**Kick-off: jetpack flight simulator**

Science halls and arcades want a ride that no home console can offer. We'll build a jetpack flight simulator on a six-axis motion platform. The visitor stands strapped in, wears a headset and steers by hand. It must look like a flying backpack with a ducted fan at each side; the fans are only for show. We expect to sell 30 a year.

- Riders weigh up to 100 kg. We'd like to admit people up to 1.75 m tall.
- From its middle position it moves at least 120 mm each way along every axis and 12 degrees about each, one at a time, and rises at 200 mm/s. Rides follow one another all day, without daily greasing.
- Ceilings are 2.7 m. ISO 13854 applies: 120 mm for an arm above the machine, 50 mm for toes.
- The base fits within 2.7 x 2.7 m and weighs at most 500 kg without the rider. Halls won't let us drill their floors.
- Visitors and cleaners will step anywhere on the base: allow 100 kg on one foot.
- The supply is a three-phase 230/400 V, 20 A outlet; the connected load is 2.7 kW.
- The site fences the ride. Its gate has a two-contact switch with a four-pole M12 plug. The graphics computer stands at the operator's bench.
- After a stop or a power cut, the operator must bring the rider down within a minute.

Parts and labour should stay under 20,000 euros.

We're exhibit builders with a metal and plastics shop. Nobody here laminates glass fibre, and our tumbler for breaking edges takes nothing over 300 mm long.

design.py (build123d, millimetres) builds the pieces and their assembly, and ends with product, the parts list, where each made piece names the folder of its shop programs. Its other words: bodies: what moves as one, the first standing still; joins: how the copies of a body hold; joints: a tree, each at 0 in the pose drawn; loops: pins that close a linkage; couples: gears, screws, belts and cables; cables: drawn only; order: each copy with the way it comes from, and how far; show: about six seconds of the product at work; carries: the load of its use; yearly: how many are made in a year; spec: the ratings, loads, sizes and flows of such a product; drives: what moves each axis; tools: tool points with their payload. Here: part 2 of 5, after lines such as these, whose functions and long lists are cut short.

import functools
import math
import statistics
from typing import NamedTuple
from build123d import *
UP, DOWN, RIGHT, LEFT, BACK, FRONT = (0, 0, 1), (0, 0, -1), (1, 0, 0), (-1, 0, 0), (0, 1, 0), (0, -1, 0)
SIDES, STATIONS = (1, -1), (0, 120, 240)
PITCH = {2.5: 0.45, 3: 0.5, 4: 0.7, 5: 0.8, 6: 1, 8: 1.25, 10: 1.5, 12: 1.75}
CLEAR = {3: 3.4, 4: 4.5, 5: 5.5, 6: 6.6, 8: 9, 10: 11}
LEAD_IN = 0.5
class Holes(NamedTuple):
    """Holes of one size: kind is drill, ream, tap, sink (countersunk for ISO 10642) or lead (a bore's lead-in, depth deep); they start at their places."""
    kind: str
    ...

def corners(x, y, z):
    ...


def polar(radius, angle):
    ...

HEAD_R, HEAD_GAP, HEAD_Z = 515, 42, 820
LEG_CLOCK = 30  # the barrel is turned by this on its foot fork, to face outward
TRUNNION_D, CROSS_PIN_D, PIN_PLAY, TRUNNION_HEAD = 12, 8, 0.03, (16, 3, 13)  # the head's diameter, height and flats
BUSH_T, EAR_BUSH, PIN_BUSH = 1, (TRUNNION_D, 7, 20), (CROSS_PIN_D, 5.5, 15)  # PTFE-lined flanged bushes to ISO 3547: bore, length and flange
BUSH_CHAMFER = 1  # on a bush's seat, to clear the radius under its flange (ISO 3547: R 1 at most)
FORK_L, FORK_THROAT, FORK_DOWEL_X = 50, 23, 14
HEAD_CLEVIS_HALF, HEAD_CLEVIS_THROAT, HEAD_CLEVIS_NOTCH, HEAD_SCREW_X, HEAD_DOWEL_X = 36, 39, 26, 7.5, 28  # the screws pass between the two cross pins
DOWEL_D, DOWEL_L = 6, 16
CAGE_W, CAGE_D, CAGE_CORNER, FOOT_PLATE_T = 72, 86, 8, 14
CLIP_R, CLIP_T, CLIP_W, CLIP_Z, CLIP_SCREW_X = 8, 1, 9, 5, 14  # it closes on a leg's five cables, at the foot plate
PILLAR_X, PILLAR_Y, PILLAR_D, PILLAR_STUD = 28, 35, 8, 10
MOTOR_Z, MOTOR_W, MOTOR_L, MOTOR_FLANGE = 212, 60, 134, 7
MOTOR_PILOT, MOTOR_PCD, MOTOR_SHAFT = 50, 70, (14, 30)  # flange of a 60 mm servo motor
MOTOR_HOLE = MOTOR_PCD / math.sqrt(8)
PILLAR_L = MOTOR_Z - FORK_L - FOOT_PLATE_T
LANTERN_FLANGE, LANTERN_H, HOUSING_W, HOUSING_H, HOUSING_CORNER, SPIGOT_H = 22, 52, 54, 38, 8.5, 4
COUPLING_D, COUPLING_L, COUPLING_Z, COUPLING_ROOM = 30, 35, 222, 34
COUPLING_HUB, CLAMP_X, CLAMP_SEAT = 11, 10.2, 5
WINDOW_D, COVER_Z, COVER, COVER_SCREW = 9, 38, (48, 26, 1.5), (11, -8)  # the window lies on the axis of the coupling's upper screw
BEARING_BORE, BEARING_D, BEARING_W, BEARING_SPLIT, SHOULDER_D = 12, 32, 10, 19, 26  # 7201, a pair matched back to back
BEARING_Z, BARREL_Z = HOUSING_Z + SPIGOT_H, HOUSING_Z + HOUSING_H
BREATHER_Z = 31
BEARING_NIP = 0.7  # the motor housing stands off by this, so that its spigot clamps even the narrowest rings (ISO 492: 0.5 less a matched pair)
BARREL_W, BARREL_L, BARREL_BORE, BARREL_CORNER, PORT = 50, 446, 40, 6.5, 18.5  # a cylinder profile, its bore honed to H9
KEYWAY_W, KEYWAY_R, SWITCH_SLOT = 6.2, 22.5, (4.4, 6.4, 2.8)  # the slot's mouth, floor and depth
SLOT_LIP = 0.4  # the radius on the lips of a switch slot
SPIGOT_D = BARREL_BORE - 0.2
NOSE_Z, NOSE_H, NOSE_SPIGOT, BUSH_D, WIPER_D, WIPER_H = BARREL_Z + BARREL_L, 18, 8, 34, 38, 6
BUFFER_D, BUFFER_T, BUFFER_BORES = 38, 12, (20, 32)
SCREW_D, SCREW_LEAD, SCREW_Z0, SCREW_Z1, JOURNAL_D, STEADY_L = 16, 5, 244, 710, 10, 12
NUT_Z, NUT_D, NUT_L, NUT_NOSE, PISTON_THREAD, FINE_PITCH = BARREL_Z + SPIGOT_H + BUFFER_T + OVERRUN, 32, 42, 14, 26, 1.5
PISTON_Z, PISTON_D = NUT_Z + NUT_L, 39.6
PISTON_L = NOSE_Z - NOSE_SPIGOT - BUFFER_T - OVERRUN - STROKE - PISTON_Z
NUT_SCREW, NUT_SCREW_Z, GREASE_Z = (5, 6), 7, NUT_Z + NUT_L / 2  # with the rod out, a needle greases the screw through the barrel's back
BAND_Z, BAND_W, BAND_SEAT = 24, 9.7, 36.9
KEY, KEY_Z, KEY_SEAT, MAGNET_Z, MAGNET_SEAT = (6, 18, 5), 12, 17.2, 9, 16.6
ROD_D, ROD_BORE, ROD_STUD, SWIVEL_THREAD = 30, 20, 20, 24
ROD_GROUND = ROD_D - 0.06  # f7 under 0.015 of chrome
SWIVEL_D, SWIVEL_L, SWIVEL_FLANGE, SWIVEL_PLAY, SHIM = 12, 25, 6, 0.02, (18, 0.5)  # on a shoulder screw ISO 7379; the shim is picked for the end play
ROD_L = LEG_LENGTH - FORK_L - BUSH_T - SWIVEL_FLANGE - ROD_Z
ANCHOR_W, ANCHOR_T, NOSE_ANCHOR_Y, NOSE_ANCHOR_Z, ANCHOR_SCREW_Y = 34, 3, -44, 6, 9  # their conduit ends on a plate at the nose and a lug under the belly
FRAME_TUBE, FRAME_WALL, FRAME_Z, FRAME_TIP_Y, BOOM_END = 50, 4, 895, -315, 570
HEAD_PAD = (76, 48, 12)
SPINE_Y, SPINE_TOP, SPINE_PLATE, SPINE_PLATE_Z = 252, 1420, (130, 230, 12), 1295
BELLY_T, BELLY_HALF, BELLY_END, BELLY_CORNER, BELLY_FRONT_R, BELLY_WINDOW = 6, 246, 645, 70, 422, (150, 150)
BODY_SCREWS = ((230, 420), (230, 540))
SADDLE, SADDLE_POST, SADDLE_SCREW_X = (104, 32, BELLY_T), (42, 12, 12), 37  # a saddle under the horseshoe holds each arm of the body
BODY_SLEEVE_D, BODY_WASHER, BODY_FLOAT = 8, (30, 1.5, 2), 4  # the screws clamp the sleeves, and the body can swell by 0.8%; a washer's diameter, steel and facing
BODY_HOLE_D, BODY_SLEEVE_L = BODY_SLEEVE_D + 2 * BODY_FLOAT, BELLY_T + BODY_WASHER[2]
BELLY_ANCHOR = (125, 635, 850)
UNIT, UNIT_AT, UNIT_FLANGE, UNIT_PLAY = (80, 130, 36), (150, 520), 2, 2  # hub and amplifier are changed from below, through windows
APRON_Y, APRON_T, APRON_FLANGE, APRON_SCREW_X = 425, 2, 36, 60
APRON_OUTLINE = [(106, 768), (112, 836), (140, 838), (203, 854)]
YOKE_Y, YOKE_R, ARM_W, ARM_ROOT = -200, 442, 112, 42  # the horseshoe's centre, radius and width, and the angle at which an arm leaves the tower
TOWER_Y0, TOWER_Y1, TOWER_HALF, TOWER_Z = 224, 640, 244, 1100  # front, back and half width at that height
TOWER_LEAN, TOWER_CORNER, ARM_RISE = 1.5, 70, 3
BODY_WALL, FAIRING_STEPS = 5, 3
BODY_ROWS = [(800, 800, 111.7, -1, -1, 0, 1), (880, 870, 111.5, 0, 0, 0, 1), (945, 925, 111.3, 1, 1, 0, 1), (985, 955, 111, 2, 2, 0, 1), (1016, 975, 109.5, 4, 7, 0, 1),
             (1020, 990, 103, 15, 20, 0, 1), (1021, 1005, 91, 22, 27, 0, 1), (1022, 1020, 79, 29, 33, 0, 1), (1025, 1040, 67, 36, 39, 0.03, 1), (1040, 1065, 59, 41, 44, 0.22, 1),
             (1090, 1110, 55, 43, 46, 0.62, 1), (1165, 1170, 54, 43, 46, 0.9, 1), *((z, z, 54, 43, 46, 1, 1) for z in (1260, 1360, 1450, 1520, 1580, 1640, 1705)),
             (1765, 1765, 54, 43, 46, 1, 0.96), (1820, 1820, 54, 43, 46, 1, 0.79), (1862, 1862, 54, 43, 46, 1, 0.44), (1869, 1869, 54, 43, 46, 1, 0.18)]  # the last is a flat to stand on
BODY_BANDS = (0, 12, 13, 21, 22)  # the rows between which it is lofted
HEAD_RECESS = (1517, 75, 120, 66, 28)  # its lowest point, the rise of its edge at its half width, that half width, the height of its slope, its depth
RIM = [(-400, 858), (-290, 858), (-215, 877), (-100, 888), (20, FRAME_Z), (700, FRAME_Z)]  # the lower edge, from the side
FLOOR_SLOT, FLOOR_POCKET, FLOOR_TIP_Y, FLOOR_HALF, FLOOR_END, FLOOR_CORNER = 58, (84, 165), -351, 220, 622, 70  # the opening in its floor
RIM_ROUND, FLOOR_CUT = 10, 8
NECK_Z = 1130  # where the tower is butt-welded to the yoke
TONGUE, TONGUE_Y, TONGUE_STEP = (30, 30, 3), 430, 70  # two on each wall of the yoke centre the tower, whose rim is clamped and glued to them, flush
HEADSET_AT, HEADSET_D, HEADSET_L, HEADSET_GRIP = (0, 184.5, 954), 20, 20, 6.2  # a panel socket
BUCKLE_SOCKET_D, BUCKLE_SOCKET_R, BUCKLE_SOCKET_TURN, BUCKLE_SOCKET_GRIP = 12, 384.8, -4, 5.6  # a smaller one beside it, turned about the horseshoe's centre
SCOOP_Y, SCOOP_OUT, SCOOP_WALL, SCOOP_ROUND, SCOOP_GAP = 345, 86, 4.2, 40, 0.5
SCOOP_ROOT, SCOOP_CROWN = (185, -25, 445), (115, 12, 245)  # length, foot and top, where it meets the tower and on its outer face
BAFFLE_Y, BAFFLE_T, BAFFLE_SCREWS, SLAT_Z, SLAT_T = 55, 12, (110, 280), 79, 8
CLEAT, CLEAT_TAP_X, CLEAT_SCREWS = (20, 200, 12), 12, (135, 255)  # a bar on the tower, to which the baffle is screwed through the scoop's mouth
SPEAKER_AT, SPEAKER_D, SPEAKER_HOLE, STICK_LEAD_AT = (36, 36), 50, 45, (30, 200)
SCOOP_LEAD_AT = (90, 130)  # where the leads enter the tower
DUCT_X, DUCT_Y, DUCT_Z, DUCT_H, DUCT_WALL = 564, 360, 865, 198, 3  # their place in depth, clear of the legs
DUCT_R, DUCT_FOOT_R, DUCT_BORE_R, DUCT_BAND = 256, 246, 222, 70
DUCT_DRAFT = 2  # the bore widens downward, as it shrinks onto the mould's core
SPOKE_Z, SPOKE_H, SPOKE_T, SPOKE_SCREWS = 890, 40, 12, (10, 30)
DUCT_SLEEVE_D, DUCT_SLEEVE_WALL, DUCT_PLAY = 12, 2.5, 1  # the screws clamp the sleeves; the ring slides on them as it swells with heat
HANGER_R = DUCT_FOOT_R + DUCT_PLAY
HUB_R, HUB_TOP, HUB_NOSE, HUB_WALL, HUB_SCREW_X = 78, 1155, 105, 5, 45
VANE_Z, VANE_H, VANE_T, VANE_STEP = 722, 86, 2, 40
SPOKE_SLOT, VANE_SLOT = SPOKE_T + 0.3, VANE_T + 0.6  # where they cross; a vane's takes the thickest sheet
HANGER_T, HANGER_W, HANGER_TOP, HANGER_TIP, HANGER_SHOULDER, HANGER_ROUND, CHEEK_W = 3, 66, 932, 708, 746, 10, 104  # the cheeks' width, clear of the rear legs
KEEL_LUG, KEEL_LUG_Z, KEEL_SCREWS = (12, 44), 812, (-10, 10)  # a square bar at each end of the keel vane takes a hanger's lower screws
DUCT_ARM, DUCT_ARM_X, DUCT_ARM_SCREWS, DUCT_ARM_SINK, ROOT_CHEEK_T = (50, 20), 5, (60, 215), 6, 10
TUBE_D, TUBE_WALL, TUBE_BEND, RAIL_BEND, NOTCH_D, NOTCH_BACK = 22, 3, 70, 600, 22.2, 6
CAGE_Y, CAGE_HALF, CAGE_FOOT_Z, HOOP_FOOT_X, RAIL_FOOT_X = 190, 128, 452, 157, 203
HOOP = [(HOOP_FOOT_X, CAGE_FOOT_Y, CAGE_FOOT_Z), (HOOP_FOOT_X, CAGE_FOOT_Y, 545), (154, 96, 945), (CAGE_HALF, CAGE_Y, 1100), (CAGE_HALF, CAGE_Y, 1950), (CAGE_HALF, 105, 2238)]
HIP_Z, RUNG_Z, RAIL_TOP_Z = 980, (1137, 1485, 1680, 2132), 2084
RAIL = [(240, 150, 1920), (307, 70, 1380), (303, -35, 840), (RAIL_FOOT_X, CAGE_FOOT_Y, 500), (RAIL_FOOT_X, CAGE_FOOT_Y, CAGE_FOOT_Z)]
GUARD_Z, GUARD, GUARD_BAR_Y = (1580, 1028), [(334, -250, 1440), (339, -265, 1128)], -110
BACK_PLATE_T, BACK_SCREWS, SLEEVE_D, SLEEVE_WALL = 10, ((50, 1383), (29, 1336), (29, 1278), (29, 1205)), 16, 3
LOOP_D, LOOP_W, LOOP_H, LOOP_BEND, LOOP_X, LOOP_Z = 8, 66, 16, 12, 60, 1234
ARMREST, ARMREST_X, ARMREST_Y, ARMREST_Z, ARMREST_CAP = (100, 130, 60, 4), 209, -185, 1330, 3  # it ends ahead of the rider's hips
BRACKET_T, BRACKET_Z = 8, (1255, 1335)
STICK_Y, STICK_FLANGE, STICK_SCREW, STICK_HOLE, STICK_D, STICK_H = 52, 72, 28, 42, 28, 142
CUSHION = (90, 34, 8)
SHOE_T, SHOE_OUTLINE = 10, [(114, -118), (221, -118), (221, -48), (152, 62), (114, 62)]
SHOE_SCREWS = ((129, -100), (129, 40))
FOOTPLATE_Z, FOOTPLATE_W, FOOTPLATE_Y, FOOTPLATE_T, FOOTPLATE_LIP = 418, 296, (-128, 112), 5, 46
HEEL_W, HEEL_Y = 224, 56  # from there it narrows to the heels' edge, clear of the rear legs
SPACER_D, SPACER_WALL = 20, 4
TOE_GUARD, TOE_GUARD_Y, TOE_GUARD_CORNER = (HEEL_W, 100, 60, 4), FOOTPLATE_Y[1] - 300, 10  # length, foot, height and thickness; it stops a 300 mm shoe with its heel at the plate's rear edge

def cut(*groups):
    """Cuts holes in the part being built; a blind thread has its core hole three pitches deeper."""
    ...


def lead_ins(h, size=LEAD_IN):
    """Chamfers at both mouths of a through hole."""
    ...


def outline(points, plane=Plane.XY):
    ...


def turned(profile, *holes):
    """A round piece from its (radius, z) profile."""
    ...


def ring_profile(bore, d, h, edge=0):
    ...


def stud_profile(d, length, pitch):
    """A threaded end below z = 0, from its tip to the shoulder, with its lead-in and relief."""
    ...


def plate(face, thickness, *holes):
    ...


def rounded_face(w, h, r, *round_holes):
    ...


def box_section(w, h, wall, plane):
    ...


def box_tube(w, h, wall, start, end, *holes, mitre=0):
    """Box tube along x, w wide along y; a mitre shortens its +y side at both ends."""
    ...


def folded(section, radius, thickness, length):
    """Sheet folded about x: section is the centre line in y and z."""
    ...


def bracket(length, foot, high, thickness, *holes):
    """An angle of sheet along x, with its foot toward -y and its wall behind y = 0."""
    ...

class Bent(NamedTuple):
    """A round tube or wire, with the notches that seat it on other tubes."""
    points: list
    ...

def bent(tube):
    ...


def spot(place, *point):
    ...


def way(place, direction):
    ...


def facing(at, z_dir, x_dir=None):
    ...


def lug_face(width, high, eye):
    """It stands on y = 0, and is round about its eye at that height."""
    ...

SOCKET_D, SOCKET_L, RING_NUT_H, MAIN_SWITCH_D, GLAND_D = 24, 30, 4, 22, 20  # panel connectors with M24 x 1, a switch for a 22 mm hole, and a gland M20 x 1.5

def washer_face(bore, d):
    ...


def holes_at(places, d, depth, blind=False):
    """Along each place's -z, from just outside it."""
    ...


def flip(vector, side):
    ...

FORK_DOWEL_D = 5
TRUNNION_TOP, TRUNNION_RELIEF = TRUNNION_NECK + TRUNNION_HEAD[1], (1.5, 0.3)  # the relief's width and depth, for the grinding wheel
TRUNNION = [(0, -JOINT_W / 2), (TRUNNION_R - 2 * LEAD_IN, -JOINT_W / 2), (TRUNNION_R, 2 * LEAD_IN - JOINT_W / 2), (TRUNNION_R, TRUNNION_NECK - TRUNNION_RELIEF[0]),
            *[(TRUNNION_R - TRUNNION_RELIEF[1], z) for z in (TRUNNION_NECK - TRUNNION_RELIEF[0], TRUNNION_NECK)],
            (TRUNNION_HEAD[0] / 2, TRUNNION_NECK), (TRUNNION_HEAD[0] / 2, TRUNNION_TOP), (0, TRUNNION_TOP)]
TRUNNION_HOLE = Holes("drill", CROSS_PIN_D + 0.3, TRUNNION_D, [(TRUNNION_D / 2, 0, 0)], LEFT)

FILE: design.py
def make_trunnion():
    with BuildPart() as part:
        revolve(outline(TRUNNION, Plane.XZ), Axis.Z)
        Box(2 * TRUNNION_HEAD[0], TRUNNION_HEAD[2], 3 * TRUNNION_TOP, mode=Mode.INTERSECT)
        cut(TRUNNION_HOLE)
    return part.part


# ================================================================ Leg

FOOT_PLATE_HOLES = (Holes("drill", CLEAR[10], FOOT_PLATE_T, [(0, 0, FOOT_PLATE_T)]), Holes("drill", CLEAR[5], FOOT_PLATE_T, corners(PILLAR_X, PILLAR_Y, FOOT_PLATE_T)),
                    Holes("ream", FORK_DOWEL_D, FOOT_PLATE_T, [(*polar(FORK_DOWEL_X, 90 + s * LEG_CLOCK), FOOT_PLATE_T) for s in SIDES]))
CLIP_TAP = Holes("tap", 4, 9, [(CLIP_SCREW_X, -CAGE_D / 2, CLIP_Z)], BACK, True)


def cage_face():
    return rounded_face(CAGE_W, CAGE_D, CAGE_CORNER)


def make_foot_plate():
    return plate(cage_face(), FOOT_PLATE_T, *FOOT_PLATE_HOLES, CLIP_TAP)


PILLAR = [(0, -PILLAR_STUD), *stud_profile(6, PILLAR_STUD, PITCH[6]), (PILLAR_D / 2, 0), (PILLAR_D / 2, PILLAR_L), (0, PILLAR_L)]
PILLAR_TAP = Holes("tap", 5, 13, [(0, 0, PILLAR_L)], DOWN, True)
PILLAR_TOMMY = Holes("drill", 3, PILLAR_D, [(PILLAR_D / 2, 0, PILLAR_L / 2)], LEFT)


def make_pillar():
    return turned(PILLAR, PILLAR_TAP, PILLAR_TOMMY)


COUNTERBORE_D, PILOT_DEPTH = 9.5, 3.5  # for M5 cap screws; for the motor's pilot
LANTERN_BORE = [(MOTOR_PILOT / 2, 0), (MOTOR_PILOT / 2, PILOT_DEPTH), (COUPLING_ROOM / 2, PILOT_DEPTH), (COUPLING_ROOM / 2, LANTERN_H - SPIGOT_H), (SHOULDER_D / 2, LANTERN_H - SPIGOT_H), (SHOULDER_D / 2, LANTERN_H + SPIGOT_H)]
LANTERN_SPIGOT = BEARING_D - 0.06
LANTERN_HOLES = (Holes("drill", COUNTERBORE_D, LANTERN_FLANGE, corners(PORT, PORT, 0), UP, True), Holes("drill", CLEAR[5], LANTERN_H, corners(PORT, PORT, 0), UP),
                 Holes("tap", 4, 11, corners(MOTOR_HOLE, MOTOR_HOLE, 0), UP, True), Holes("tap", 6, 12, corners(PILLAR_X, PILLAR_Y, 0), UP, True))
WINDOW_Z = COUPLING_Z + COUPLING_L - COUPLING_HUB / 2 - MOTOR_Z
COVER_SCREWS = [(s * COVER_SCREW[0], s * COVER_SCREW[1]) for s in SIDES]
WINDOW_HOLES = (Holes("drill", WINDOW_D, HOUSING_W / 2 - 2 * CLAMP_SEAT + 2, [(CLAMP_X, -HOUSING_W / 2, WINDOW_Z)], BACK),
                Holes("tap", 3, 6, [(x, -HOUSING_W / 2, COVER_Z + z) for x, z in COVER_SCREWS], BACK, True))


def housing_face():
    return rounded_face(HOUSING_W, HOUSING_W, HOUSING_CORNER)


def spigot(d, z, h):
    """Adds a round spigot with a lead-in at its free end; h is negative for one that points down."""
    revolve(outline([(0, z), (d / 2, z), (d / 2, z + h - math.copysign(LEAD_IN, h)), (d / 2 - LEAD_IN, z + h), (0, z + h)], Plane.XZ), Axis.Z)


def stepped_bore(steps):
    """Cuts a bore through, with a lead-in at its first end."""
    (r, z), inward = steps[0], math.copysign(LEAD_IN, steps[1][1] - steps[0][1])
    revolve(outline([(0, z), (r + LEAD_IN, z), (r, z + inward), *steps[1:], (0, steps[-1][1])], Plane.XZ), Axis.Z, mode=Mode.SUBTRACT)


def make_motor_housing():
    with BuildPart() as part:
        extrude(cage_face(), LANTERN_FLANGE)
        extrude(housing_face(), LANTERN_H - BEARING_NIP)
        spigot(LANTERN_SPIGOT, LANTERN_H - BEARING_NIP, SPIGOT_H + BEARING_NIP)
        stepped_bore(LANTERN_BORE)
        cut(*LANTERN_HOLES, *WINDOW_HOLES)
    return part.part


def cover_face():
    return rounded_face(*COVER[:2], 2, (CLEAR[3], COVER_SCREWS))


def make_window_cover():
    return plate(cover_face(), COVER[2])


HOUSING_BORE = [(BEARING_D / 2, 0), (BEARING_D / 2, SPIGOT_H + 2 * BEARING_W), (SHOULDER_D / 2, SPIGOT_H + 2 * BEARING_W), (SHOULDER_D / 2, HOUSING_H + SPIGOT_H)]
HOUSING_HOLES = Holes("drill", CLEAR[5], HOUSING_H, corners(PORT, PORT, 0), UP)
BREATHER_HOLE = Holes("tap", 5, 13, [(HOUSING_W / 2, 0, BREATHER_Z)], LEFT, True)  # its core hole opens into the bore


def make_bearing_housing():
    with BuildPart() as part:
        extrude(housing_face(), HOUSING_H)
        spigot(SPIGOT_D, HOUSING_H, SPIGOT_H)
        stepped_bore(HOUSING_BORE)
        cut(HOUSING_HOLES, BREATHER_HOLE)
    return part.part


def dovetail(play=0):
    """A switch slot in the barrel's +x face."""
    mouth, floor, depth = SWITCH_SLOT
    x = BARREL_W / 2
    return [(x, play - mouth / 2), (x, mouth / 2 - play), (x - depth + play, floor / 2 - play), (x - depth + play, play - floor / 2)]


def barrel_face(bore=BARREL_BORE):
    with BuildSketch() as sketch:
        RectangleRounded(BARREL_W, BARREL_W, BARREL_CORNER)
        Circle(bore / 2, mode=Mode.SUBTRACT)
        Rectangle(KEYWAY_W, KEYWAY_R, align=(Align.CENTER, Align.MAX), mode=Mode.SUBTRACT)
        for angle in (0, 180):
            with Locations(Rot(0, 0, angle)):
                add(outline(dovetail()), mode=Mode.SUBTRACT)
        fillet([v for v in sketch.vertices() if math.isclose(abs(v.Y), SWITCH_SLOT[0] / 2)], SLOT_LIP)
        with GridLocations(2 * PORT, 2 * PORT, 2, 2):
            Circle((5 - PITCH[5]) / 2, mode=Mode.SUBTRACT)
    return sketch.sketch


BARREL_TAPS = (Holes("tap", 5, 16, corners(PORT, PORT, 0), UP, True), Holes("tap", 5, 16, corners(PORT, PORT, BARREL_L), DOWN, True),
               Holes("tap", 5, (BARREL_W - BARREL_BORE) / 2 + 1, [(0, BARREL_W / 2, GREASE_Z - BARREL_Z)], FRONT))


BARREL_LEADS = lead_ins(Holes("drill", BARREL_BORE, BARREL_L, [(0, 0, 0)], UP), 2 * LEAD_IN)


def make_barrel():
    return plate(barrel_face(), BARREL_L, *BARREL_TAPS, *BARREL_LEADS)


NOSE_BORE = [(WIPER_D / 2, NOSE_H), (WIPER_D / 2, NOSE_H - WIPER_H), (BUSH_D / 2, NOSE_H - WIPER_H), (BUSH_D / 2, -NOSE_SPIGOT)]
NOSE_SINK = 6
NOSE_HOLES = (Holes("drill", COUNTERBORE_D, NOSE_SINK, corners(PORT, PORT, NOSE_H), DOWN, True), Holes("drill", CLEAR[5], NOSE_H, corners(PORT, PORT, NOSE_H)))
ANCHOR_TAPS = Holes("tap", 4, 6, [(BARREL_W / 2, s * ANCHOR_SCREW_Y, NOSE_ANCHOR_Z) for s in SIDES], LEFT, True)  # for the loom plate; on the other legs they face the back


def nose_face():
    return rounded_face(BARREL_W, BARREL_W, BARREL_CORNER)


def make_nose_cap():
    with BuildPart() as part:
        extrude(nose_face(), NOSE_H)
        spigot(SPIGOT_D, 0, -NOSE_SPIGOT)
        stepped_bore(NOSE_BORE)
        cut(*NOSE_HOLES, ANCHOR_TAPS)
    return part.part


def loom_plate_face():
    """From the nose cap's back edge forward."""
    with BuildSketch() as sketch:
        add(lug_face(ANCHOR_W, PORT - NOSE_ANCHOR_Y, GLAND_D + 0.5))
        fillet(sketch.vertices().group_by(Axis.Y)[0], ANCHOR_T)
        with Locations(*[(0, PORT + s * ANCHOR_SCREW_Y) for s in SIDES]):
            Circle(CLEAR[4] / 2, mode=Mode.SUBTRACT)
    return sketch.sketch


def make_loom_plate():
    return plate(loom_plate_face(), ANCHOR_T)


def make_lower_buffer():
    return plate(washer_face(BUFFER_BORES[0], BUFFER_D), BUFFER_T)


def make_upper_buffer():
    return plate(washer_face(BUFFER_BORES[1], BUFFER_D), BUFFER_T)


PISTON = ring_profile(PISTON_THREAD, PISTON_D, PISTON_L, LEAD_IN)
PISTON[3:3] = [(PISTON_D / 2, BAND_Z), (BAND_SEAT / 2, BAND_Z), (BAND_SEAT / 2, BAND_Z + BAND_W), (PISTON_D / 2, BAND_Z + BAND_W)]
MAGNET_HOLES = [Holes("drill", 6.1, PISTON_D / 2 - MAGNET_SEAT, [(s * PISTON_D / 2, 0, MAGNET_Z)], (-s, 0, 0), True) for s in SIDES]  # one for a left leg, one for a right
NUT_SCREW_TAP = Holes("tap", NUT_SCREW[0], (PISTON_D - PISTON_THREAD) / 2 + 1, [(0, PISTON_D / 2, NUT_SCREW_Z)], FRONT)


def key_face(play=0.0):
    with BuildSketch() as sketch:
        SlotOverall(KEY[1] - play, KEY[0] - play, rotation=90)
    return sketch.sketch


def make_piston():
    with BuildPart() as part:
        revolve(outline(PISTON, Plane.XZ), Axis.Z)
        extrude(Plane.XZ.offset(KEY_SEAT) * Pos(0, KEY_Z) * key_face(), KEY[2], mode=Mode.SUBTRACT)
        cut(*MAGNET_HOLES, NUT_SCREW_TAP)
    return part.part


KEY_PLAY = 0.15


def make_guide_key():
    return plate(key_face(KEY_PLAY), KEY[2])


ROD_THREAD_L, ROD_CORE_L, ROD_CORE_D = 20, 26, 22.4
ROD = [(ROD_BORE / 2, -ROD_STUD), *stud_profile(PISTON_THREAD, ROD_STUD, FINE_PITCH), (ROD_GROUND / 2, 0), (ROD_GROUND / 2, ROD_L - 1), (ROD_D / 2 - LEAD_IN, ROD_L), (SWIVEL_THREAD / 2, ROD_L),
       (SWIVEL_THREAD / 2, ROD_L - ROD_THREAD_L), (ROD_CORE_D / 2, ROD_L - ROD_THREAD_L), (ROD_CORE_D / 2, ROD_L - ROD_CORE_L), (ROD_BORE / 2, ROD_L - ROD_CORE_L)]


def make_rod():
    return turned(ROD)


SWIVEL_STUD, SWIVEL_SEAT, SWIVEL_R = SWIVEL_L - SWIVEL_FLANGE - 2 * BUSH_T - SHIM[1] - SWIVEL_PLAY, SWIVEL_D + 2 * BUSH_T, ROD_D / 2 - LEAD_IN
SWIVEL = [(SWIVEL_SEAT / 2 + BUSH_CHAMFER, -SWIVEL_STUD), *stud_profile(SWIVEL_THREAD, SWIVEL_STUD, FINE_PITCH), (SWIVEL_R, 0), (SWIVEL_R, SWIVEL_FLANGE - LEAD_IN), (SWIVEL_R - LEAD_IN, SWIVEL_FLANGE),
          (SWIVEL_SEAT / 2 + BUSH_CHAMFER, SWIVEL_FLANGE), (SWIVEL_SEAT / 2, SWIVEL_FLANGE - BUSH_CHAMFER), (SWIVEL_SEAT / 2, BUSH_CHAMFER - SWIVEL_STUD)]
SWIVEL_PIN_HOLES = [Holes("drill", 3, 4, [(s * SWIVEL_R, 0, SWIVEL_FLANGE / 2)], (-s, 0, 0), True) for s in SIDES]  # for a hook spanner


def make_swivel_plug():
    return turned(SWIVEL, *SWIVEL_PIN_HOLES)


STEADY = ring_profile(JOURNAL_D, ROD_BORE - 0.5, STEADY_L, LEAD_IN)


def make_screw_steady():
    return turned(STEADY)


# ================================================================ Upper frame

FRAME = (FRAME_TUBE, FRAME_TUBE, FRAME_WALL)
HORSESHOE_TIP = YOKE_Y - FRAME_TIP_Y
BOOM_Y = YOKE_Y + math.sqrt((YOKE_R + FRAME_TUBE / 2) ** 2 - (FRAME_TUBE / 2 - FRAME_WALL) ** 2)  # its side walls touch the horseshoe
BOOM_SPAN, SPINE_SPAN = (0, BOOM_END - BOOM_Y), (0, SPINE_TOP - FRAME_Z - FRAME_TUBE)


def make_horseshoe():
    with BuildPart() as part:
        with BuildLine():
            Line((YOKE_R, -HORSESHOE_TIP), (YOKE_R, 0))
            CenterArc((0, 0), YOKE_R, 0, 180)
            Line((-YOKE_R, 0), (-YOKE_R, -HORSESHOE_TIP))
        sweep(box_section(*FRAME, Plane((YOKE_R, -HORSESHOE_TIP, 0), x_dir=RIGHT, z_dir=BACK)))
    return part.part


def make_boom():
    return box_tube(*FRAME, *BOOM_SPAN)


def make_spine():
    return box_tube(*FRAME, *SPINE_SPAN)


HEAD_PAD_HOLES = (Holes("tap", 8, HEAD_PAD[2], [(s * HEAD_SCREW_X, 0, 0) for s in SIDES], UP), Holes("ream", DOWEL_D, HEAD_PAD[2], [(s * HEAD_DOWEL_X, 0, 0) for s in SIDES], UP))


def head_pad_face():
    return rounded_face(*HEAD_PAD[:2], 8)


def make_head_pad():
    return plate(head_pad_face(), HEAD_PAD[2], *HEAD_PAD_HOLES)


BACK_BOLTS = [(s * x, z) for x, z in BACK_SCREWS for s in SIDES]
SPINE_PLATE_HOLES = Holes("tap", 8, SPINE_PLATE[2], [(x, z - SPINE_PLATE_Z, SPINE_PLATE[2]) for x, z in BACK_BOLTS])


def spine_plate_face():
    return rounded_face(*SPINE_PLATE[:2], 10)


def make_spine_plate():
    return plate(spine_plate_face(), SPINE_PLATE[2], SPINE_PLATE_HOLES)


BODY_FIXINGS = [(s * x, y) for x, y in BODY_SCREWS for s in SIDES]
UNIT_SCREW_Y = UNIT[1] / 2 + 10
UNIT_SCREWS = [(s * UNIT_AT[0], UNIT_AT[1] + t * UNIT_SCREW_Y) for s in SIDES for t in SIDES]
ARM_SCREWS = [(s * x, DUCT_Y) for s in SIDES for x in DUCT_ARM_SCREWS]
APRON_SCREWS = [(s * APRON_SCREW_X, APRON_Y - APRON_FLANGE * 2 / 3) for s in SIDES]
BELLY_HOLES = [Holes("tap", d, BELLY_T, [(x, y, BELLY_T) for x, y in places]) for d, places in ((6, ARM_SCREWS), (5, APRON_SCREWS), (4, UNIT_SCREWS))]
BELLY_HOLES += [Holes("drill", BODY_HOLE_D, BELLY_T, [(x, y, BELLY_T) for x, y in BODY_FIXINGS])]


def belly_face():
    with BuildSketch() as sketch:
        with Locations((0, BELLY_END)):
            RectangleRounded(2 * BELLY_HALF, BELLY_END, BELLY_CORNER, align=(Align.CENTER, Align.MAX))
        with Locations((0, YOKE_Y)):
            Circle(BELLY_FRONT_R, mode=Mode.SUBTRACT)
        fillet(sketch.vertices().group_by(Axis.Y)[0], 8)
        with Locations((0, HEAD_R + 15)):
            RectangleRounded(*BELLY_WINDOW, 15, mode=Mode.SUBTRACT)
        with Locations(*[(s * UNIT_AT[0], UNIT_AT[1]) for s in SIDES]):
            RectangleRounded(UNIT[0] + 2 * UNIT_PLAY, UNIT[1] + 2 * UNIT_PLAY, 2 * UNIT_PLAY, mode=Mode.SUBTRACT)
    return sketch.sketch


def make_belly_plate():
    return plate(belly_face(), BELLY_T, *BELLY_HOLES)


def saddle_place(side):
    """On the body's sloping floor, where the post's rear edge meets the horseshoe."""
    (y0, z0), (y1, z1) = RIM[2:4]
    slope = math.atan2(z1 - z0, y1 - y0)
    z = FRAME_Z - SADDLE_POST[1] / 2 * math.sin(slope) - SADDLE_POST[2] * math.cos(slope)
    y = y0 + (z - z0) / math.tan(slope)
    return facing((side * math.sqrt(YOKE_R ** 2 - (y - YOKE_Y) ** 2), y, z), (0, z0 - z1, y1 - y0), RIGHT)

SADDLE_HOLES = Holes("drill", BODY_HOLE_D, SADDLE[2], [(s * SADDLE_SCREW_X, 0, 0) for s in SIDES], UP)
SADDLE_SCREWS = [saddle_place(s) * Pos(x, 0, 0) for s in SIDES for x, _, _ in SADDLE_HOLES.places]


def saddle_face():
    return rounded_face(*SADDLE[:2], 12)


def make_saddle():
    return plate(saddle_face(), SADDLE[2], SADDLE_HOLES)


def make_saddle_post():
    with BuildPart() as part:
        Box(*SADDLE_POST)
    return part.part


BELLY_Z = FRAME_Z - BELLY_T


def loom_lug_face():
    return lug_face(ANCHOR_W, BELLY_Z - BELLY_ANCHOR[2], GLAND_D + 0.5)


def make_loom_lug():
    return plate(loom_lug_face(), ANCHOR_T)


APRON_HOLES = Holes("drill", CLEAR[5], APRON_T, [(x, y - APRON_Y, 0) for x, y in APRON_SCREWS])


def apron_side():
    """The right edge of the apron, from its lower corner up to the flange."""
    return [(x, z - BELLY_Z) for x, z in APRON_OUTLINE]


def make_apron():
    side, half = apron_side(), APRON_OUTLINE[-1][0]
    with BuildPart() as part:
        add(folded([(-APRON_FLANGE, -APRON_T / 2), (APRON_T / 2, -APRON_T / 2), (APRON_T / 2, side[0][1])], APRON_T, APRON_T, 2 * half))
        extrude(outline([*side, (half, 1), (-half, 1), *[(-x, z) for x, z in side[::-1]]], Plane.XZ), 2 * APRON_FLANGE, both=True, mode=Mode.INTERSECT)
        cut(APRON_HOLES)
    return part.part


# ================================================================ Body

def ease(t):
    t = min(max(t, 0), 1)
    return t * t * (3 - 2 * t)


def on_yoke(angle, radius):
    """A point of the horseshoe, counted from its back; past 90 degrees it runs straight on."""
    a = math.radians(min(angle, 90))
    return Vector(radius * math.sin(a), YOKE_Y + radius * math.cos(a) - YOKE_R * math.radians(max(angle - 90, 0)))


def tower_half(z):
    return TOWER_HALF - (z - TOWER_Z) * math.tan(math.radians(TOWER_LEAN))


def body_ring(z_arm, z_middle, reach, inner, outer, share, size):
    """The guide points of one row, from the middle of the front round the right side to the middle of the back, and home on the left."""
    r0, r1, half = YOKE_R - ARM_W / 2 + inner, YOKE_R + ARM_W / 2 - outer, tower_half(z_middle)
    front, back, flat = TOWER_Y0 + (z_middle - TOWER_Z) / 60, TOWER_Y1 - (z_middle - TOWER_Z) / 20, half - TOWER_CORNER
    stem = min(ARM_ROOT, reach * 0.7)
    nose = 3.5 + inner / 12
    angles = [stem * k / 4 for k in range(4)] + [stem + (reach - nose - stem) * k / 4 for k in range(5)]
    yoke = [on_yoke(a, r0 - inner * 0.45 * (1 - ease(a / 40))) for a in angles]
    yoke += [on_yoke(reach - nose * back_off, r0 + (r1 - r0) * k) for k, back_off in ((0.02, 0.1 + inner / 110), (0.27, 0), (0.73, 0), (0.98, 0.1 + inner / 110))]
    yoke += [on_yoke(reach - nose + (ARM_ROOT - reach + nose) * k / 4, r1 + outer * 0.55 * (k / 4) ** 2) for k in range(5)] + [Vector(half + 52 - outer / 2, 238 - outer / 8), Vector(half + 14 - outer / 4, 300)]
    tower = [Vector(flat * k / 4, front + 8 * (k / 4) ** 2) for k in range(5)]
    tower += [Vector(flat + TOWER_CORNER * math.sin(a), front + 8 + TOWER_CORNER * (1 - math.cos(a))) for a in (math.radians(6 * k + 3) for k in range(1, 15))] + [Vector(half, front + 90)]
    rear = [Vector(half, y) for y in (345, 430, 520)] + [Vector(half, back - 45), Vector(half - 85, back), Vector(half / 3, back + 12), Vector(0, back + 12)]
    middle, right = Vector(0, (front + back) / 2), []
    for k, p in enumerate([a + (t - a) * share for a, t in zip(yoke, tower)] + rear):
        oval = middle + (p - middle).normalized() * (half + back - middle.Y) / 2
        p = middle + (p + (oval - p) * min(1.2 * (1 - size), 1) - middle) * size
        on_arm = ease(k / 4) * ease((20 - k) / 5)
        rise = (min(p.Y, 150) + 100) * math.tan(math.radians(ARM_RISE)) * (1 - share) * ease((z_arm - 880) / 110)
        right.append(Vector(p.X, p.Y, z_middle + (z_arm + rise - z_middle) * on_arm))
    return right + [Vector(-p.X, p.Y, p.Z) for p in right[-2:0:-1]]


def faired(guides, steps, closed):
    """Points on the cubic B-spline that the guide points steer."""
    g = [guides[-1], *guides, *guides[:2]] if closed else [guides[0] * 2 - guides[1], *guides, guides[-1] * 2 - guides[-2]]
    spots = [(k, i / steps) for k in range(len(g) - 3) for i in range(steps)] + ([] if closed else [(len(g) - 4, 1)])
    return [(g[k] * (1 - t) ** 3 + g[k + 1] * (3 * t ** 3 - 6 * t * t + 4) + g[k + 2] * (3 * t * (1 + t - t * t) + 1) + g[k + 3] * t ** 3) / 6 for k, t in spots]


def head_recess(p):
    low, rise, half, slope, depth = HEAD_RECESS
    return p + Vector(0, depth * ease((p.Z - low - rise * (p.X / half) ** 2) / slope) * ease((400 - p.Y) / 140) * ease((200 - abs(p.X)) / 80), 0)


@functools.cache
def body_net():
    rings = [faired(body_ring(*row), FAIRING_STEPS, True) for row in BODY_ROWS]
    return [[head_recess(p) for p in ring] for ring in zip(*(faired(list(line), FAIRING_STEPS, False) for line in zip(*rings)))]


@functools.cache
def body_skin(wall=0):
    """The body as one smooth solid; with a wall, the room inside it."""
    net, curves = body_net(), []
    for j, ring in enumerate(net):
        below, above = net[max(j - 1, 0)], net[min(j + 1, len(net) - 1)]
        points = [ring[i] - (ring[i + 1] - ring[i - 1]).cross(above[i] - below[i]).normalized() * wall for i in range(len(ring) // 2 + 1)]
        if j in (0, len(net) - 1):
            points = [Vector(p.X, p.Y, ring[0].Z - wall) for p in points]
        ways = [Vector((points[1] - points[0]).length, 0, 0), Vector(-(points[-1] - points[-2]).length, 0, 0)]
        curves.append(Wire([Edge.make_spline(points, ways, parameters=list(range(len(points))), scale=False)]))
    right = [Shell.make_loft(curves[a * FAIRING_STEPS:b * FAIRING_STEPS + 1]).face() for a, b in zip(BODY_BANDS, BODY_BANDS[1:])]
    ends = [Face(Wire([rim.edge(), rim.edge().mirror(Plane.YZ)])) for rim in (curves[0], curves[-1])]
    return Solid(Shell([*right, *[face.mirror(Plane.YZ) for face in right], *ends])).fix()


def yoke_skin(wall=0, top=NECK_Z):
    whole = body_skin(wall)
    with BuildPart() as part:
        add(whole)
        extrude(outline([*[(y, z + wall) for y, z in RIM], (RIM[-1][0], top), (RIM[0][0], top)], Plane.YZ), 2 * YOKE_R, both=True, mode=Mode.INTERSECT)
        fillet([e for e in part.edges() if e.geom_type != GeomType.LINE and e.bounding_box().max.Z < FRAME_Z + RIM_ROUND], RIM_ROUND - wall)
    return part.part


def tower_skin(wall=0, foot=NECK_Z):
    return split(body_skin(wall), Plane.XY.offset(foot))


def floor_opening():
    """It passes over the horseshoe, the head pads and the units on the belly plate."""
    with BuildSketch() as sketch:
        with Locations((0, YOKE_Y)):
            Circle(YOKE_R + FLOOR_SLOT / 2)
            Rectangle(3 * YOKE_R, 2 * YOKE_R, align=(Align.CENTER, Align.MAX), mode=Mode.SUBTRACT)
        with Locations((0, FLOOR_END)):
            RectangleRounded(2 * FLOOR_HALF, FLOOR_END, FLOOR_CORNER, align=(Align.CENTER, Align.MAX))
        with Locations((0, YOKE_Y)):
            Circle(YOKE_R - FLOOR_SLOT / 2, mode=Mode.SUBTRACT)
        with Locations(*[(s * YOKE_R, FLOOR_TIP_Y) for s in SIDES]):
            RectangleRounded(*FLOOR_POCKET, 10, align=(Align.CENTER, Align.MIN))
    return sketch.sketch


def scoop_place(side):
    """On the tower's flat side, x along the product's x."""
    return Pos(side * TOWER_HALF, SCOOP_Y, TOWER_Z) * Rot(0, -side * TOWER_LEAN, 0)


def side_holes(d, places):
    return [Holes("drill", d, BODY_WALL + 4, [spot(scoop_place(s), 2 * s, y, z) for y, z in places], tuple(way(scoop_place(s), (-s, 0, 0)))) for s in SIDES]


INSERT_D = 6  # M5 heat-set insert
BUCKLE_SOCKET = Pos(0, YOKE_Y) * Rot(0, 0, BUCKLE_SOCKET_TURN) * facing((0, BUCKLE_SOCKET_R, HEADSET_AT[2]), FRONT)
YOKE_HOLES = [Holes("drill", HEADSET_D + 0.5, 20, [Vector(HEADSET_AT) - Vector(0, 5, 0)], BACK), Holes("drill", INSERT_D, BODY_WALL + 1, [(x, y, FRAME_Z) for x, y in BODY_FIXINGS], UP),
              *holes_at([p * Rot(180, 0, 0) for p in SADDLE_SCREWS], INSERT_D, BODY_WALL + 1), *holes_at([BUCKLE_SOCKET], BUCKLE_SOCKET_D + 0.5, 2 * BODY_WALL)]
CLEAT_Y = BAFFLE_Y + BAFFLE_T + CLEAT[2] / 2
TOWER_HOLES = [Holes("drill", SLEEVE_D + 2 * BODY_FLOAT, 30, [(x, TOWER_Y0 - 10, z) for x, z in BACK_BOLTS], BACK),
               *side_holes(INSERT_D, [(CLEAT_Y, z) for z in CLEAT_SCREWS]), *side_holes(14, [SCOOP_LEAD_AT])]


def make_yoke():
    outside, room = yoke_skin(), yoke_skin(BODY_WALL, NECK_Z + BODY_WALL)
    with BuildPart() as part:
        add(outside)
        add(room, mode=Mode.SUBTRACT)
        extrude(Pos(0, 0, FRAME_Z + FLOOR_CUT) * floor_opening(), RIM[0][1] - FRAME_Z - 2 * FLOOR_CUT, mode=Mode.SUBTRACT)
        cut(*YOKE_HOLES)
    return part.part


def make_tower():
    outside, room = tower_skin(), tower_skin(BODY_WALL, NECK_Z - BODY_WALL)
    with BuildPart() as part:
        add(outside)
        add(room, mode=Mode.SUBTRACT)
        cut(*TOWER_HOLES)
    return part.part


GLUE_LINE = 0.2
NECK_WALLS = {RIGHT: GLUE_LINE / 2, BACK: GLUE_LINE, LEFT: GLUE_LINE / 2, FRONT: GLUE_LINE / 4}  # the glue under a flat tongue's middle, as each wall's curve asks


def tongue_place(wall, side):
    """Inside a wall of the neck, with z away from it."""
    ray = Axis(Vector(0, TONGUE_Y, NECK_Z) + Vector(wall).cross(Vector(UP)) * (side * TONGUE_STEP / 2), wall)
    point, out = max(body_skin(BODY_WALL).find_intersection_points(ray), key=lambda hit: hit[0].dot(ray.direction))
    return facing(point - out * NECK_WALLS[wall], -out, out.cross(Vector(UP)))


def tongue_face():
    return rounded_face(*TONGUE[:2], 8)


def make_neck_tongue():
    return plate(tongue_face(), TONGUE[2])


@functools.cache
def scoop_skin(wall=0):
    """The blister that a scoop is cut from, solid; with a wall, the room inside it."""
    with BuildPart() as part:
        loft([outline([(-SCOOP_OUT, z0), (length, z0), (length, z1), (-SCOOP_OUT, z1)], Plane.YZ.offset(x)) for x, (length, z0, z1) in ((0, SCOOP_ROOT), (SCOOP_OUT, SCOOP_CROWN))], ruled=True)
        fillet([e for e in part.edges() if e.center().X > 1 and e.center().Y > 1 - SCOOP_OUT], SCOOP_ROUND)
        if wall:
            whole = part.part
            offset(amount=-wall, openings=[part.faces().sort_by(Axis.X)[0], part.faces().sort_by(Axis.Y)[0]])
            add(whole - part.part, mode=Mode.REPLACE)
    return part.part


@functools.cache
def make_right_scoop():
    with BuildPart() as part:
        add(scoop_skin())
        add(scoop_skin(SCOOP_WALL), mode=Mode.SUBTRACT)
        split(bisect_by=Plane.XZ, keep=Keep.BOTTOM)
        split(bisect_by=Plane.YZ.offset(SCOOP_GAP))
    return part.part


def make_left_scoop():
    return mirror(make_right_scoop(), Plane.YZ)


BAFFLE_HOLES = Holes("drill", CLEAR[4], BAFFLE_T, [(CLEAT_TAP_X, z, BAFFLE_T / 2) for z in BAFFLE_SCREWS])
CLEAT_SPAN = [(sum(BAFFLE_SCREWS) + s * CLEAT[1]) / 2 for s in (-1, 1)]
CLEAT_HOLES = (Holes("tap", 4, CLEAT[2], [(CLEAT_TAP_X - CLEAT[0] / 2, z, CLEAT[2] / 2) for z in BAFFLE_SCREWS]), Holes("drill", CLEAR[5], CLEAT[0], [(CLEAT[0] / 2, z, 0) for z in CLEAT_SCREWS], LEFT))


def baffle_face():
    (_, foot, top), (_, low, high) = SCOOP_ROOT, SCOOP_CROWN
    with BuildSketch() as sketch:
        add(outline([(-SCOOP_OUT, 2 * foot - low), (SCOOP_OUT, low), (SCOOP_OUT, high), (-SCOOP_OUT, 2 * top - high)]))
        fillet(sketch.vertices().group_by(Axis.X)[-1], SCOOP_ROUND)
        offset(amount=-SCOOP_WALL - GLUE_LINE)
        split(bisect_by=Plane.YZ)
        for d, place in ((SPEAKER_HOLE, SPEAKER_AT), (10, STICK_LEAD_AT)):
            with Locations(place):
                Circle(d / 2, mode=Mode.SUBTRACT)
    return sketch.sketch


def make_baffle():
    with BuildPart() as part:
        extrude(baffle_face(), BAFFLE_T / 2, both=True)
        cut(BAFFLE_HOLES)
    return part.part


def make_cleat():
    with BuildPart() as part:
        with Locations((0, sum(CLEAT_SPAN) / 2)):
            Box(*CLEAT)
        cut(*CLEAT_HOLES)
    return part.part


SLAT_W, SLAT_L = SCOOP_OUT - SCOOP_WALL - 2.5, BAFFLE_Y - 3


def slat_face():
    return rounded_face(SLAT_W, SLAT_L, 1)


def make_slat():
    return plate(slat_face(), SLAT_T)


# ================================================================ Ducts

def duct_section(wall=0):
    """The ring's section: straight where the hangers lie, and flaring to a round lip."""
    lip = (DUCT_R - DUCT_BORE_R) / 2
    mouth = DUCT_BORE_R + round((DUCT_H - 2 * lip) * math.tan(math.radians(DUCT_DRAFT)))
    foot = (DUCT_FOOT_R - mouth) / 2
    with BuildSketch() as sketch:
        with BuildLine():
            Polyline((DUCT_R, DUCT_H - lip), (DUCT_FOOT_R, DUCT_BAND), (DUCT_FOOT_R, foot))
            ThreePointArc((DUCT_FOOT_R, foot), (mouth + foot, 0), (mouth, foot))
            Line((mouth, foot), (DUCT_BORE_R, DUCT_H - lip))
            ThreePointArc((DUCT_BORE_R, DUCT_H - lip), (DUCT_BORE_R + lip, DUCT_H), (DUCT_R, DUCT_H - lip))
        make_face()
        if wall:
            offset(amount=-wall)
    return Plane.XZ * sketch.sketch


DUCT_SCREW_Z = [SPOKE_Z + z for z in SPOKE_SCREWS]
DUCT_HOLES = [Holes("drill", DUCT_SLEEVE_D + 0.2, DUCT_R - DUCT_BORE_R, [(*polar(DUCT_FOOT_R + 1, a), z - DUCT_Z) for z in DUCT_SCREW_Z], (*polar(-1, a), 0)) for a in (0, 90, 180, 270)]


def make_duct():
    with BuildPart() as part:
        revolve(duct_section(), Axis.Z)
        revolve(duct_section(DUCT_WALL), Axis.Z, mode=Mode.SUBTRACT)
        cut(*DUCT_HOLES)
    return part.part


HUB_Z, HUB_EDGE, HUB_TAPER = SPOKE_Z + SPOKE_H, 10, 3
HUB_HOLES = Holes("drill", INSERT_D, HUB_WALL + 1, [(s * HUB_SCREW_X, 0, 0) for s in SIDES], UP)


def hub_section(wall=0):
    r, top = HUB_R - wall, HUB_TOP - HUB_Z - wall
    shoulder = HUB_TOP - HUB_Z - HUB_NOSE
    with BuildSketch() as sketch:
        with BuildLine():
            Polyline((0, top), (0, wall), (r + HUB_TAPER, wall), (r, shoulder))
            Spline(*[(r * math.cos(t), shoulder + (top - shoulder) * math.sin(t)) for t in (math.radians(a) for a in range(0, 91, 15))], tangents=((-HUB_TAPER, shoulder), (-1, 0)))
        make_face()
        fillet(sketch.vertices().sort_by(Axis.X)[-1], HUB_EDGE - wall)
    return Plane.XZ * sketch.sketch


def make_hub():
    with BuildPart() as part:
        revolve(hub_section(), Axis.Z)
        revolve(hub_section(HUB_WALL), Axis.Z, mode=Mode.SUBTRACT)
        cut(HUB_HOLES)
    return part.part


SPOKE_HALF = DUCT_BORE_R - DUCT_PLAY
SPOKE_HOLES = [*[Holes("tap", 6, 16, [(s * SPOKE_HALF, z - SPOKE_H / 2, 0) for z in SPOKE_SCREWS], (-s, 0, 0), True) for s in SIDES],
               Holes("drill", CLEAR[5], SPOKE_H, [(s * HUB_SCREW_X, SPOKE_H / 2, 0) for s in SIDES], FRONT)]


def lapped_face(half, height, slot, laps):
    """A strip with slots to half its height, to cross others."""
    with BuildSketch() as sketch:
        Rectangle(2 * half, height)
        with Locations(*[(x, 0) for x in laps]):
            Rectangle(slot, height, align=(Align.CENTER, Align.MIN), mode=Mode.SUBTRACT)
    return sketch.sketch


def spoke_face():
    return lapped_face(SPOKE_HALF, SPOKE_H, SPOKE_SLOT, [0])


def make_spoke():
    with BuildPart() as part:
        extrude(spoke_face(), SPOKE_T / 2, both=True)
        cut(*SPOKE_HOLES)
    return part.part


DUCT_SLEEVE_L = HANGER_R - SPOKE_HALF


def make_duct_sleeve():
    return turned(ring_profile(DUCT_SLEEVE_D - 2 * DUCT_SLEEVE_WALL, DUCT_SLEEVE_D, DUCT_SLEEVE_L))


VANE_ROW = (-VANE_STEP, 0, VANE_STEP)


def vane_face():
    return lapped_face(HANGER_R, VANE_H, VANE_SLOT, [0])


def keel_face():
    with BuildSketch() as sketch:
        add(lapped_face(HANGER_R, VANE_H, VANE_SLOT, VANE_ROW))
        with Locations(*[(s * (HANGER_R - KEEL_LUG[0] / 2), KEEL_LUG_Z - VANE_Z - VANE_H / 2) for s in SIDES]):
            Rectangle(*KEEL_LUG, mode=Mode.SUBTRACT)
    return sketch.sketch


KEEL_LUG_TAPS = Holes("tap", 6, KEEL_LUG[0], [(0, -KEEL_LUG[0] / 2, z) for z in KEEL_SCREWS], BACK)


def make_keel_lug():
    with BuildPart() as part:
        Box(KEEL_LUG[0], *KEEL_LUG)
        cut(KEEL_LUG_TAPS)
    return part.part


def make_vane():
    return plate(vane_face(), VANE_T)


def make_keel_vane():
    return plate(keel_face(), VANE_T)


def strap_face(lower, screws):
    """A hanger: lower is its right edge below the strap; heights count from the vanes' lower edge."""
    right = [(x, z - VANE_Z) for x, z in [*lower, (HANGER_W / 2, HANGER_TOP)]]
    with BuildSketch() as sketch:
        add(outline(right + [(-x, z) for x, z in right[::-1] if x]))
        fillet(sketch.vertices(), HANGER_ROUND)
        if screws:
            with Locations(*[(0, z - VANE_Z) for z in screws]):
                Circle(CLEAR[6] / 2, mode=Mode.SUBTRACT)
    return sketch.sketch


def hanger_face():
    return strap_face([(0, HANGER_TIP), (HANGER_W / 2, HANGER_SHOULDER)], DUCT_SCREW_Z + [KEEL_LUG_Z + z for z in KEEL_SCREWS])


def cheek_face(pierced=True):
    return strap_face([(CHEEK_W / 2, VANE_Z - 4), (CHEEK_W / 2, VANE_Z + VANE_H + 4), (HANGER_W / 2, DUCT_Z - 15)], DUCT_SCREW_Z if pierced else [])


def make_hanger():
    return plate(hanger_face(), HANGER_T)


def make_cheek():
    return plate(cheek_face(), HANGER_T)


ROOT_CHEEK_HOLES = Holes("drill", CLEAR[6], ROOT_CHEEK_T, [(0, z - VANE_Z, ROOT_CHEEK_T) for z in DUCT_SCREW_Z])


def make_root_cheek():
    return plate(cheek_face(pierced=False), ROOT_CHEEK_T, ROOT_CHEEK_HOLES)


DUCT_ARM_SPAN = (DUCT_ARM_X, DUCT_X - HANGER_R - ROOT_CHEEK_T)
DUCT_ARM_HOLES = [Holes("drill", d, depth, [(x, 0, -DUCT_ARM[1] / 2) for x in DUCT_ARM_SCREWS], UP, blind) for d, depth, blind in ((11, DUCT_ARM_SINK, True), (CLEAR[6], DUCT_ARM[1], False))]


def make_duct_arm():
    with BuildPart() as part:
        with BuildSketch(Plane.YZ.offset(DUCT_ARM_X)):
            Rectangle(*DUCT_ARM)
        extrude(amount=DUCT_ARM_SPAN[1] - DUCT_ARM_X)
        cut(*DUCT_ARM_HOLES)
    return part.part


# ================================================================ Cage

def node(points, value, axis=2):
    """Where a centre line passes a height (or another coordinate), and its direction there."""
    a, b = next((Vector(a), Vector(b)) for a, b in zip(points, points[1:]) if (tuple(a)[axis] - value) * (tuple(b)[axis] - value) < 0)
    return a + (b - a) * ((value - tuple(a)[axis]) / (tuple(b)[axis] - tuple(a)[axis])), (b - a).normalized()


def between(first, middle, last, radii, side, straight=False):
    """A tube from one node over its corners to another, notched at each node; and its place. A straight one lies along x."""
    ends = [(flip(n[0], side), flip(n[1], side)) for n in (first, last) if n]
    points = [ends[0][0], *[flip(p, side) for p in middle], *[e[0] for e in ends[1:]]]
    frame = Plane(points[0], x_dir=points[1] - points[0], z_dir=(points[1] - points[0]).cross(ends[0][1])) if straight else Plane(points[0])
    points, notches = [frame.to_local_coords(p) for p in points], []
    for (at, along), end, inner in zip(ends, (0, -1), (1, -2)):
        along, out = frame.to_local_coords(at + along) - frame.to_local_coords(at), (points[inner] - points[end]).normalized()
        reach = TUBE_D * (1 + abs(along.dot(out))) / along.cross(out).length / 2 + 3
        notches.append(Holes("drill", NOTCH_D, 2 * reach, [points[end] - along * reach], tuple(along)))
        points[end] += out * NOTCH_BACK
    return Bent(points, radii, tuple(notches)), frame.location


def twin(n):
    return flip(n[0], -1), flip(n[1], -1)


RAIL_TOP = node(HOOP, RAIL_TOP_Z)
GUARD_NODES = [node(RAIL, z) for z in GUARD_Z]
GUARD_LINE = [GUARD_NODES[0][0], *GUARD, GUARD_NODES[1][0]]
BAR_NODES = [node(line, GUARD_BAR_Y, 1) for line in (GUARD_LINE[:2], GUARD_LINE[2:])]


def hoop(side):
    """Half of the hoop, from its foot; the halves are butt-welded at the top."""
    return Bent([flip(Vector(p) - Vector(HOOP[0]), side) for p in (*HOOP, (0, *HOOP[-1][1:]))], (TUBE_BEND,) * 5), Pos(flip(HOOP[0], side))


def rung(z):
    return between(node(HOOP, z), [], twin(node(HOOP, z)), (), 1, True)


def side_rail(side):
    return between(RAIL_TOP, RAIL, None, (RAIL_BEND,) * 3 + (TUBE_BEND,), side)


def guard(side):
    return between(GUARD_NODES[0], GUARD, GUARD_NODES[1], (TUBE_BEND,) * 2, side)


def guard_bar(side):
    return between(BAR_NODES[0], [], BAR_NODES[1], (), side, True)


def shoulder_strut(side):
    return between(node(HOOP, RUNG_Z[2]), [], GUARD_NODES[0], (), side, True)


def hip_strut(side):
    return between(node(HOOP, HIP_Z), [], GUARD_NODES[1], (), side, True)


def make_right_hoop():
    return bent(hoop(1)[0])


def make_left_hoop():
    return bent(hoop(-1)[0])


def make_rung():
    return bent(rung(RUNG_Z[0])[0])


def make_hip_rung():
    return bent(rung(HIP_Z)[0])


def make_right_rail():
    return bent(side_rail(1)[0])


def make_left_rail():
    return bent(side_rail(-1)[0])


def make_right_guard():
    return bent(guard(1)[0])


def make_left_guard():
    return bent(guard(-1)[0])


def make_right_guard_bar():
    return bent(guard_bar(1)[0])


def make_left_guard_bar():
    return bent(guard_bar(-1)[0])


def make_right_shoulder_strut():
    return bent(shoulder_strut(1)[0])


def make_left_shoulder_strut():
    return bent(shoulder_strut(-1)[0])


def make_right_hip_strut():
    return bent(hip_strut(1)[0])


def make_left_hip_strut():
    return bent(hip_strut(-1)[0])


LOOP_WIRE = Bent([(-LOOP_W / 2, 0, 0), (-LOOP_W / 2, 0, LOOP_H), (LOOP_W / 2, 0, LOOP_H), (LOOP_W / 2, 0, 0)], (LOOP_BEND,) * 2, (), LOOP_D, 0)


def make_strap_loop():
    return bent(LOOP_WIRE)


BACK_PLATE_Z = (RUNG_Z[0] + RUNG_Z[1]) / 2
SLEEVE_L = SPINE_Y - SPINE_PLATE[2] - CAGE_Y - BACK_PLATE_T / 2
BACK_PLATE_HOLES = Holes("sink", CLEAR[8], BACK_PLATE_T, [(x, z - BACK_PLATE_Z, BACK_PLATE_T) for x, z in BACK_BOLTS])  # the heads lie flush behind the rider's back


def back_plate_face():
    return rounded_face(2 * CAGE_HALF - TUBE_D, RUNG_Z[1] - RUNG_Z[0] - TUBE_D, 6)


def make_back_plate():
    return plate(back_plate_face(), BACK_PLATE_T, BACK_PLATE_HOLES)


def make_sleeve():
    return turned(ring_profile(SLEEVE_D - 2 * SLEEVE_WALL, SLEEVE_D, SLEEVE_L))


ARMREST_TUBE, ARMREST_SPAN = (ARMREST[0], ARMREST[2], ARMREST[3]), (0, ARMREST[1])
ARMREST_HOLES = (Holes("drill", STICK_HOLE, ARMREST[3] + 2, [(STICK_Y, 0, ARMREST[2] / 2)]),
                 Holes("tap", 4, ARMREST[3] + 2, [(STICK_Y + x, y, z) for x, y, z in corners(STICK_SCREW, STICK_SCREW, ARMREST[2] / 2)]))


def make_armrest():
    return box_tube(*ARMREST_TUBE, *ARMREST_SPAN, *ARMREST_HOLES)


def armrest_cap_face():
    return rounded_face(ARMREST[0] - 2, ARMREST[2] - 2, 5)


def make_armrest_cap():
    return plate(armrest_cap_face(), ARMREST_CAP)


def bracket_face():
    """From the armrest's side to the guard bar."""
    bar = [n[0] for n in BAR_NODES]
    edge = [(node(bar, z)[0].X - TUBE_D / 2 - 0.05 - ARMREST_X - ARMREST[0] / 2, z - ARMREST_Z) for z in BRACKET_Z]
    flat = ARMREST[2] / 2 - ARMREST[3]
    return outline([(0, flat), (0, -flat), *edge])


def make_armrest_bracket():
    return plate(bracket_face(), BRACKET_T)


def cushion_face():
    return rounded_face(*CUSHION[:2], 10)


def make_cushion():
    return plate(cushion_face(), CUSHION[2])


def shoe_face():
    with BuildSketch() as sketch:
        add(outline(SHOE_OUTLINE))
        fillet(sketch.vertices(), SHOE_T)
        with Locations(*SHOE_SCREWS):
            Circle(CLEAR[10] / 2, mode=Mode.SUBTRACT)
    return sketch.sketch


def make_shoe():
    return plate(shoe_face(), SHOE_T)


FOOTPLATE_BOLTS = [(s * x, y) for s in SIDES for x, y in SHOE_SCREWS]
FOOTPLATE_HOLES = Holes("drill", CLEAR[10], FOOTPLATE_T, [(x, y, 0) for x, y in FOOTPLATE_BOLTS])
SPACER_L = CAGE_FOOT_Z - SHOE_T - FOOTPLATE_Z


def footplate_outline(front, rear):
    right = [(FOOTPLATE_W / 2, front), (FOOTPLATE_W / 2, HEEL_Y), (HEEL_W / 2, FOOTPLATE_Y[1] - 2 * FOOTPLATE_T), (HEEL_W / 2, rear)]
    return outline(right + [(-x, y) for x, y in right[::-1]])


def make_footplate():
    y0, y1, z = FOOTPLATE_Y[0] + FOOTPLATE_T / 2, FOOTPLATE_Y[1] - FOOTPLATE_T / 2, -FOOTPLATE_T / 2
    with BuildPart() as part:
        add(folded([(y0, -FOOTPLATE_LIP), (y0, z), (y1, z), (y1, -FOOTPLATE_LIP)], FOOTPLATE_T, FOOTPLATE_T, FOOTPLATE_W))
        extrude(footplate_outline(*FOOTPLATE_Y), 2 * FOOTPLATE_LIP, both=True, mode=Mode.INTERSECT)
        cut(FOOTPLATE_HOLES)
    return part.part


def make_toe_guard():
    with BuildPart() as part:
        add(bracket(*TOE_GUARD))
        fillet(part.edges().filter_by(Axis.Y).group_by(Axis.Z)[-1], TOE_GUARD_CORNER)
    return part.part


def make_spacer():
    return turned(ring_profile(SPACER_D - 2 * SPACER_WALL, SPACER_D, SPACER_L))


# ================================================================ Bought parts

CAP_HEADS = {3: (5.5, 2.5), 4: (7, 3), 5: (8.5, 4), 6: (10, 5), 8: (13, 6), 10: (16, 8)}  # ISO 4762: head and key
BUTTON_HEADS = {3: (5.7, 1.65, 2), 4: (7.6, 2.2, 2.5), 5: (9.5, 2.75, 3), 6: (10.5, 3.3, 4), 8: (14, 4.4, 5)}  # ISO 7380: head, its height and key
SUNK_HEADS = {6: (13.4, 4), 8: (17.9, 5)}  # ISO 10642: head and key


def keyed_screw(profile, key, depth):
    with BuildPart() as part:
        revolve(outline(profile, Plane.XZ), Axis.Z)
        with BuildSketch(Plane.XY.offset(profile[-1][1])):
            RegularPolygon(key / 2, 6, major_radius=False)
        extrude(amount=-depth, mode=Mode.SUBTRACT)
    return part.part


def shank(d, length):
    return [(0, -length), (0.4 * d, -length), (d / 2, 0.1 * d - length)]


def cap_screw(d, length):
    head, key = CAP_HEADS[d]
    return keyed_screw([*shank(d, length), (d / 2, 0), (head / 2, 0), (head / 2, 0.9 * d), (0.45 * head, d), (0, d)], key, d / 2)
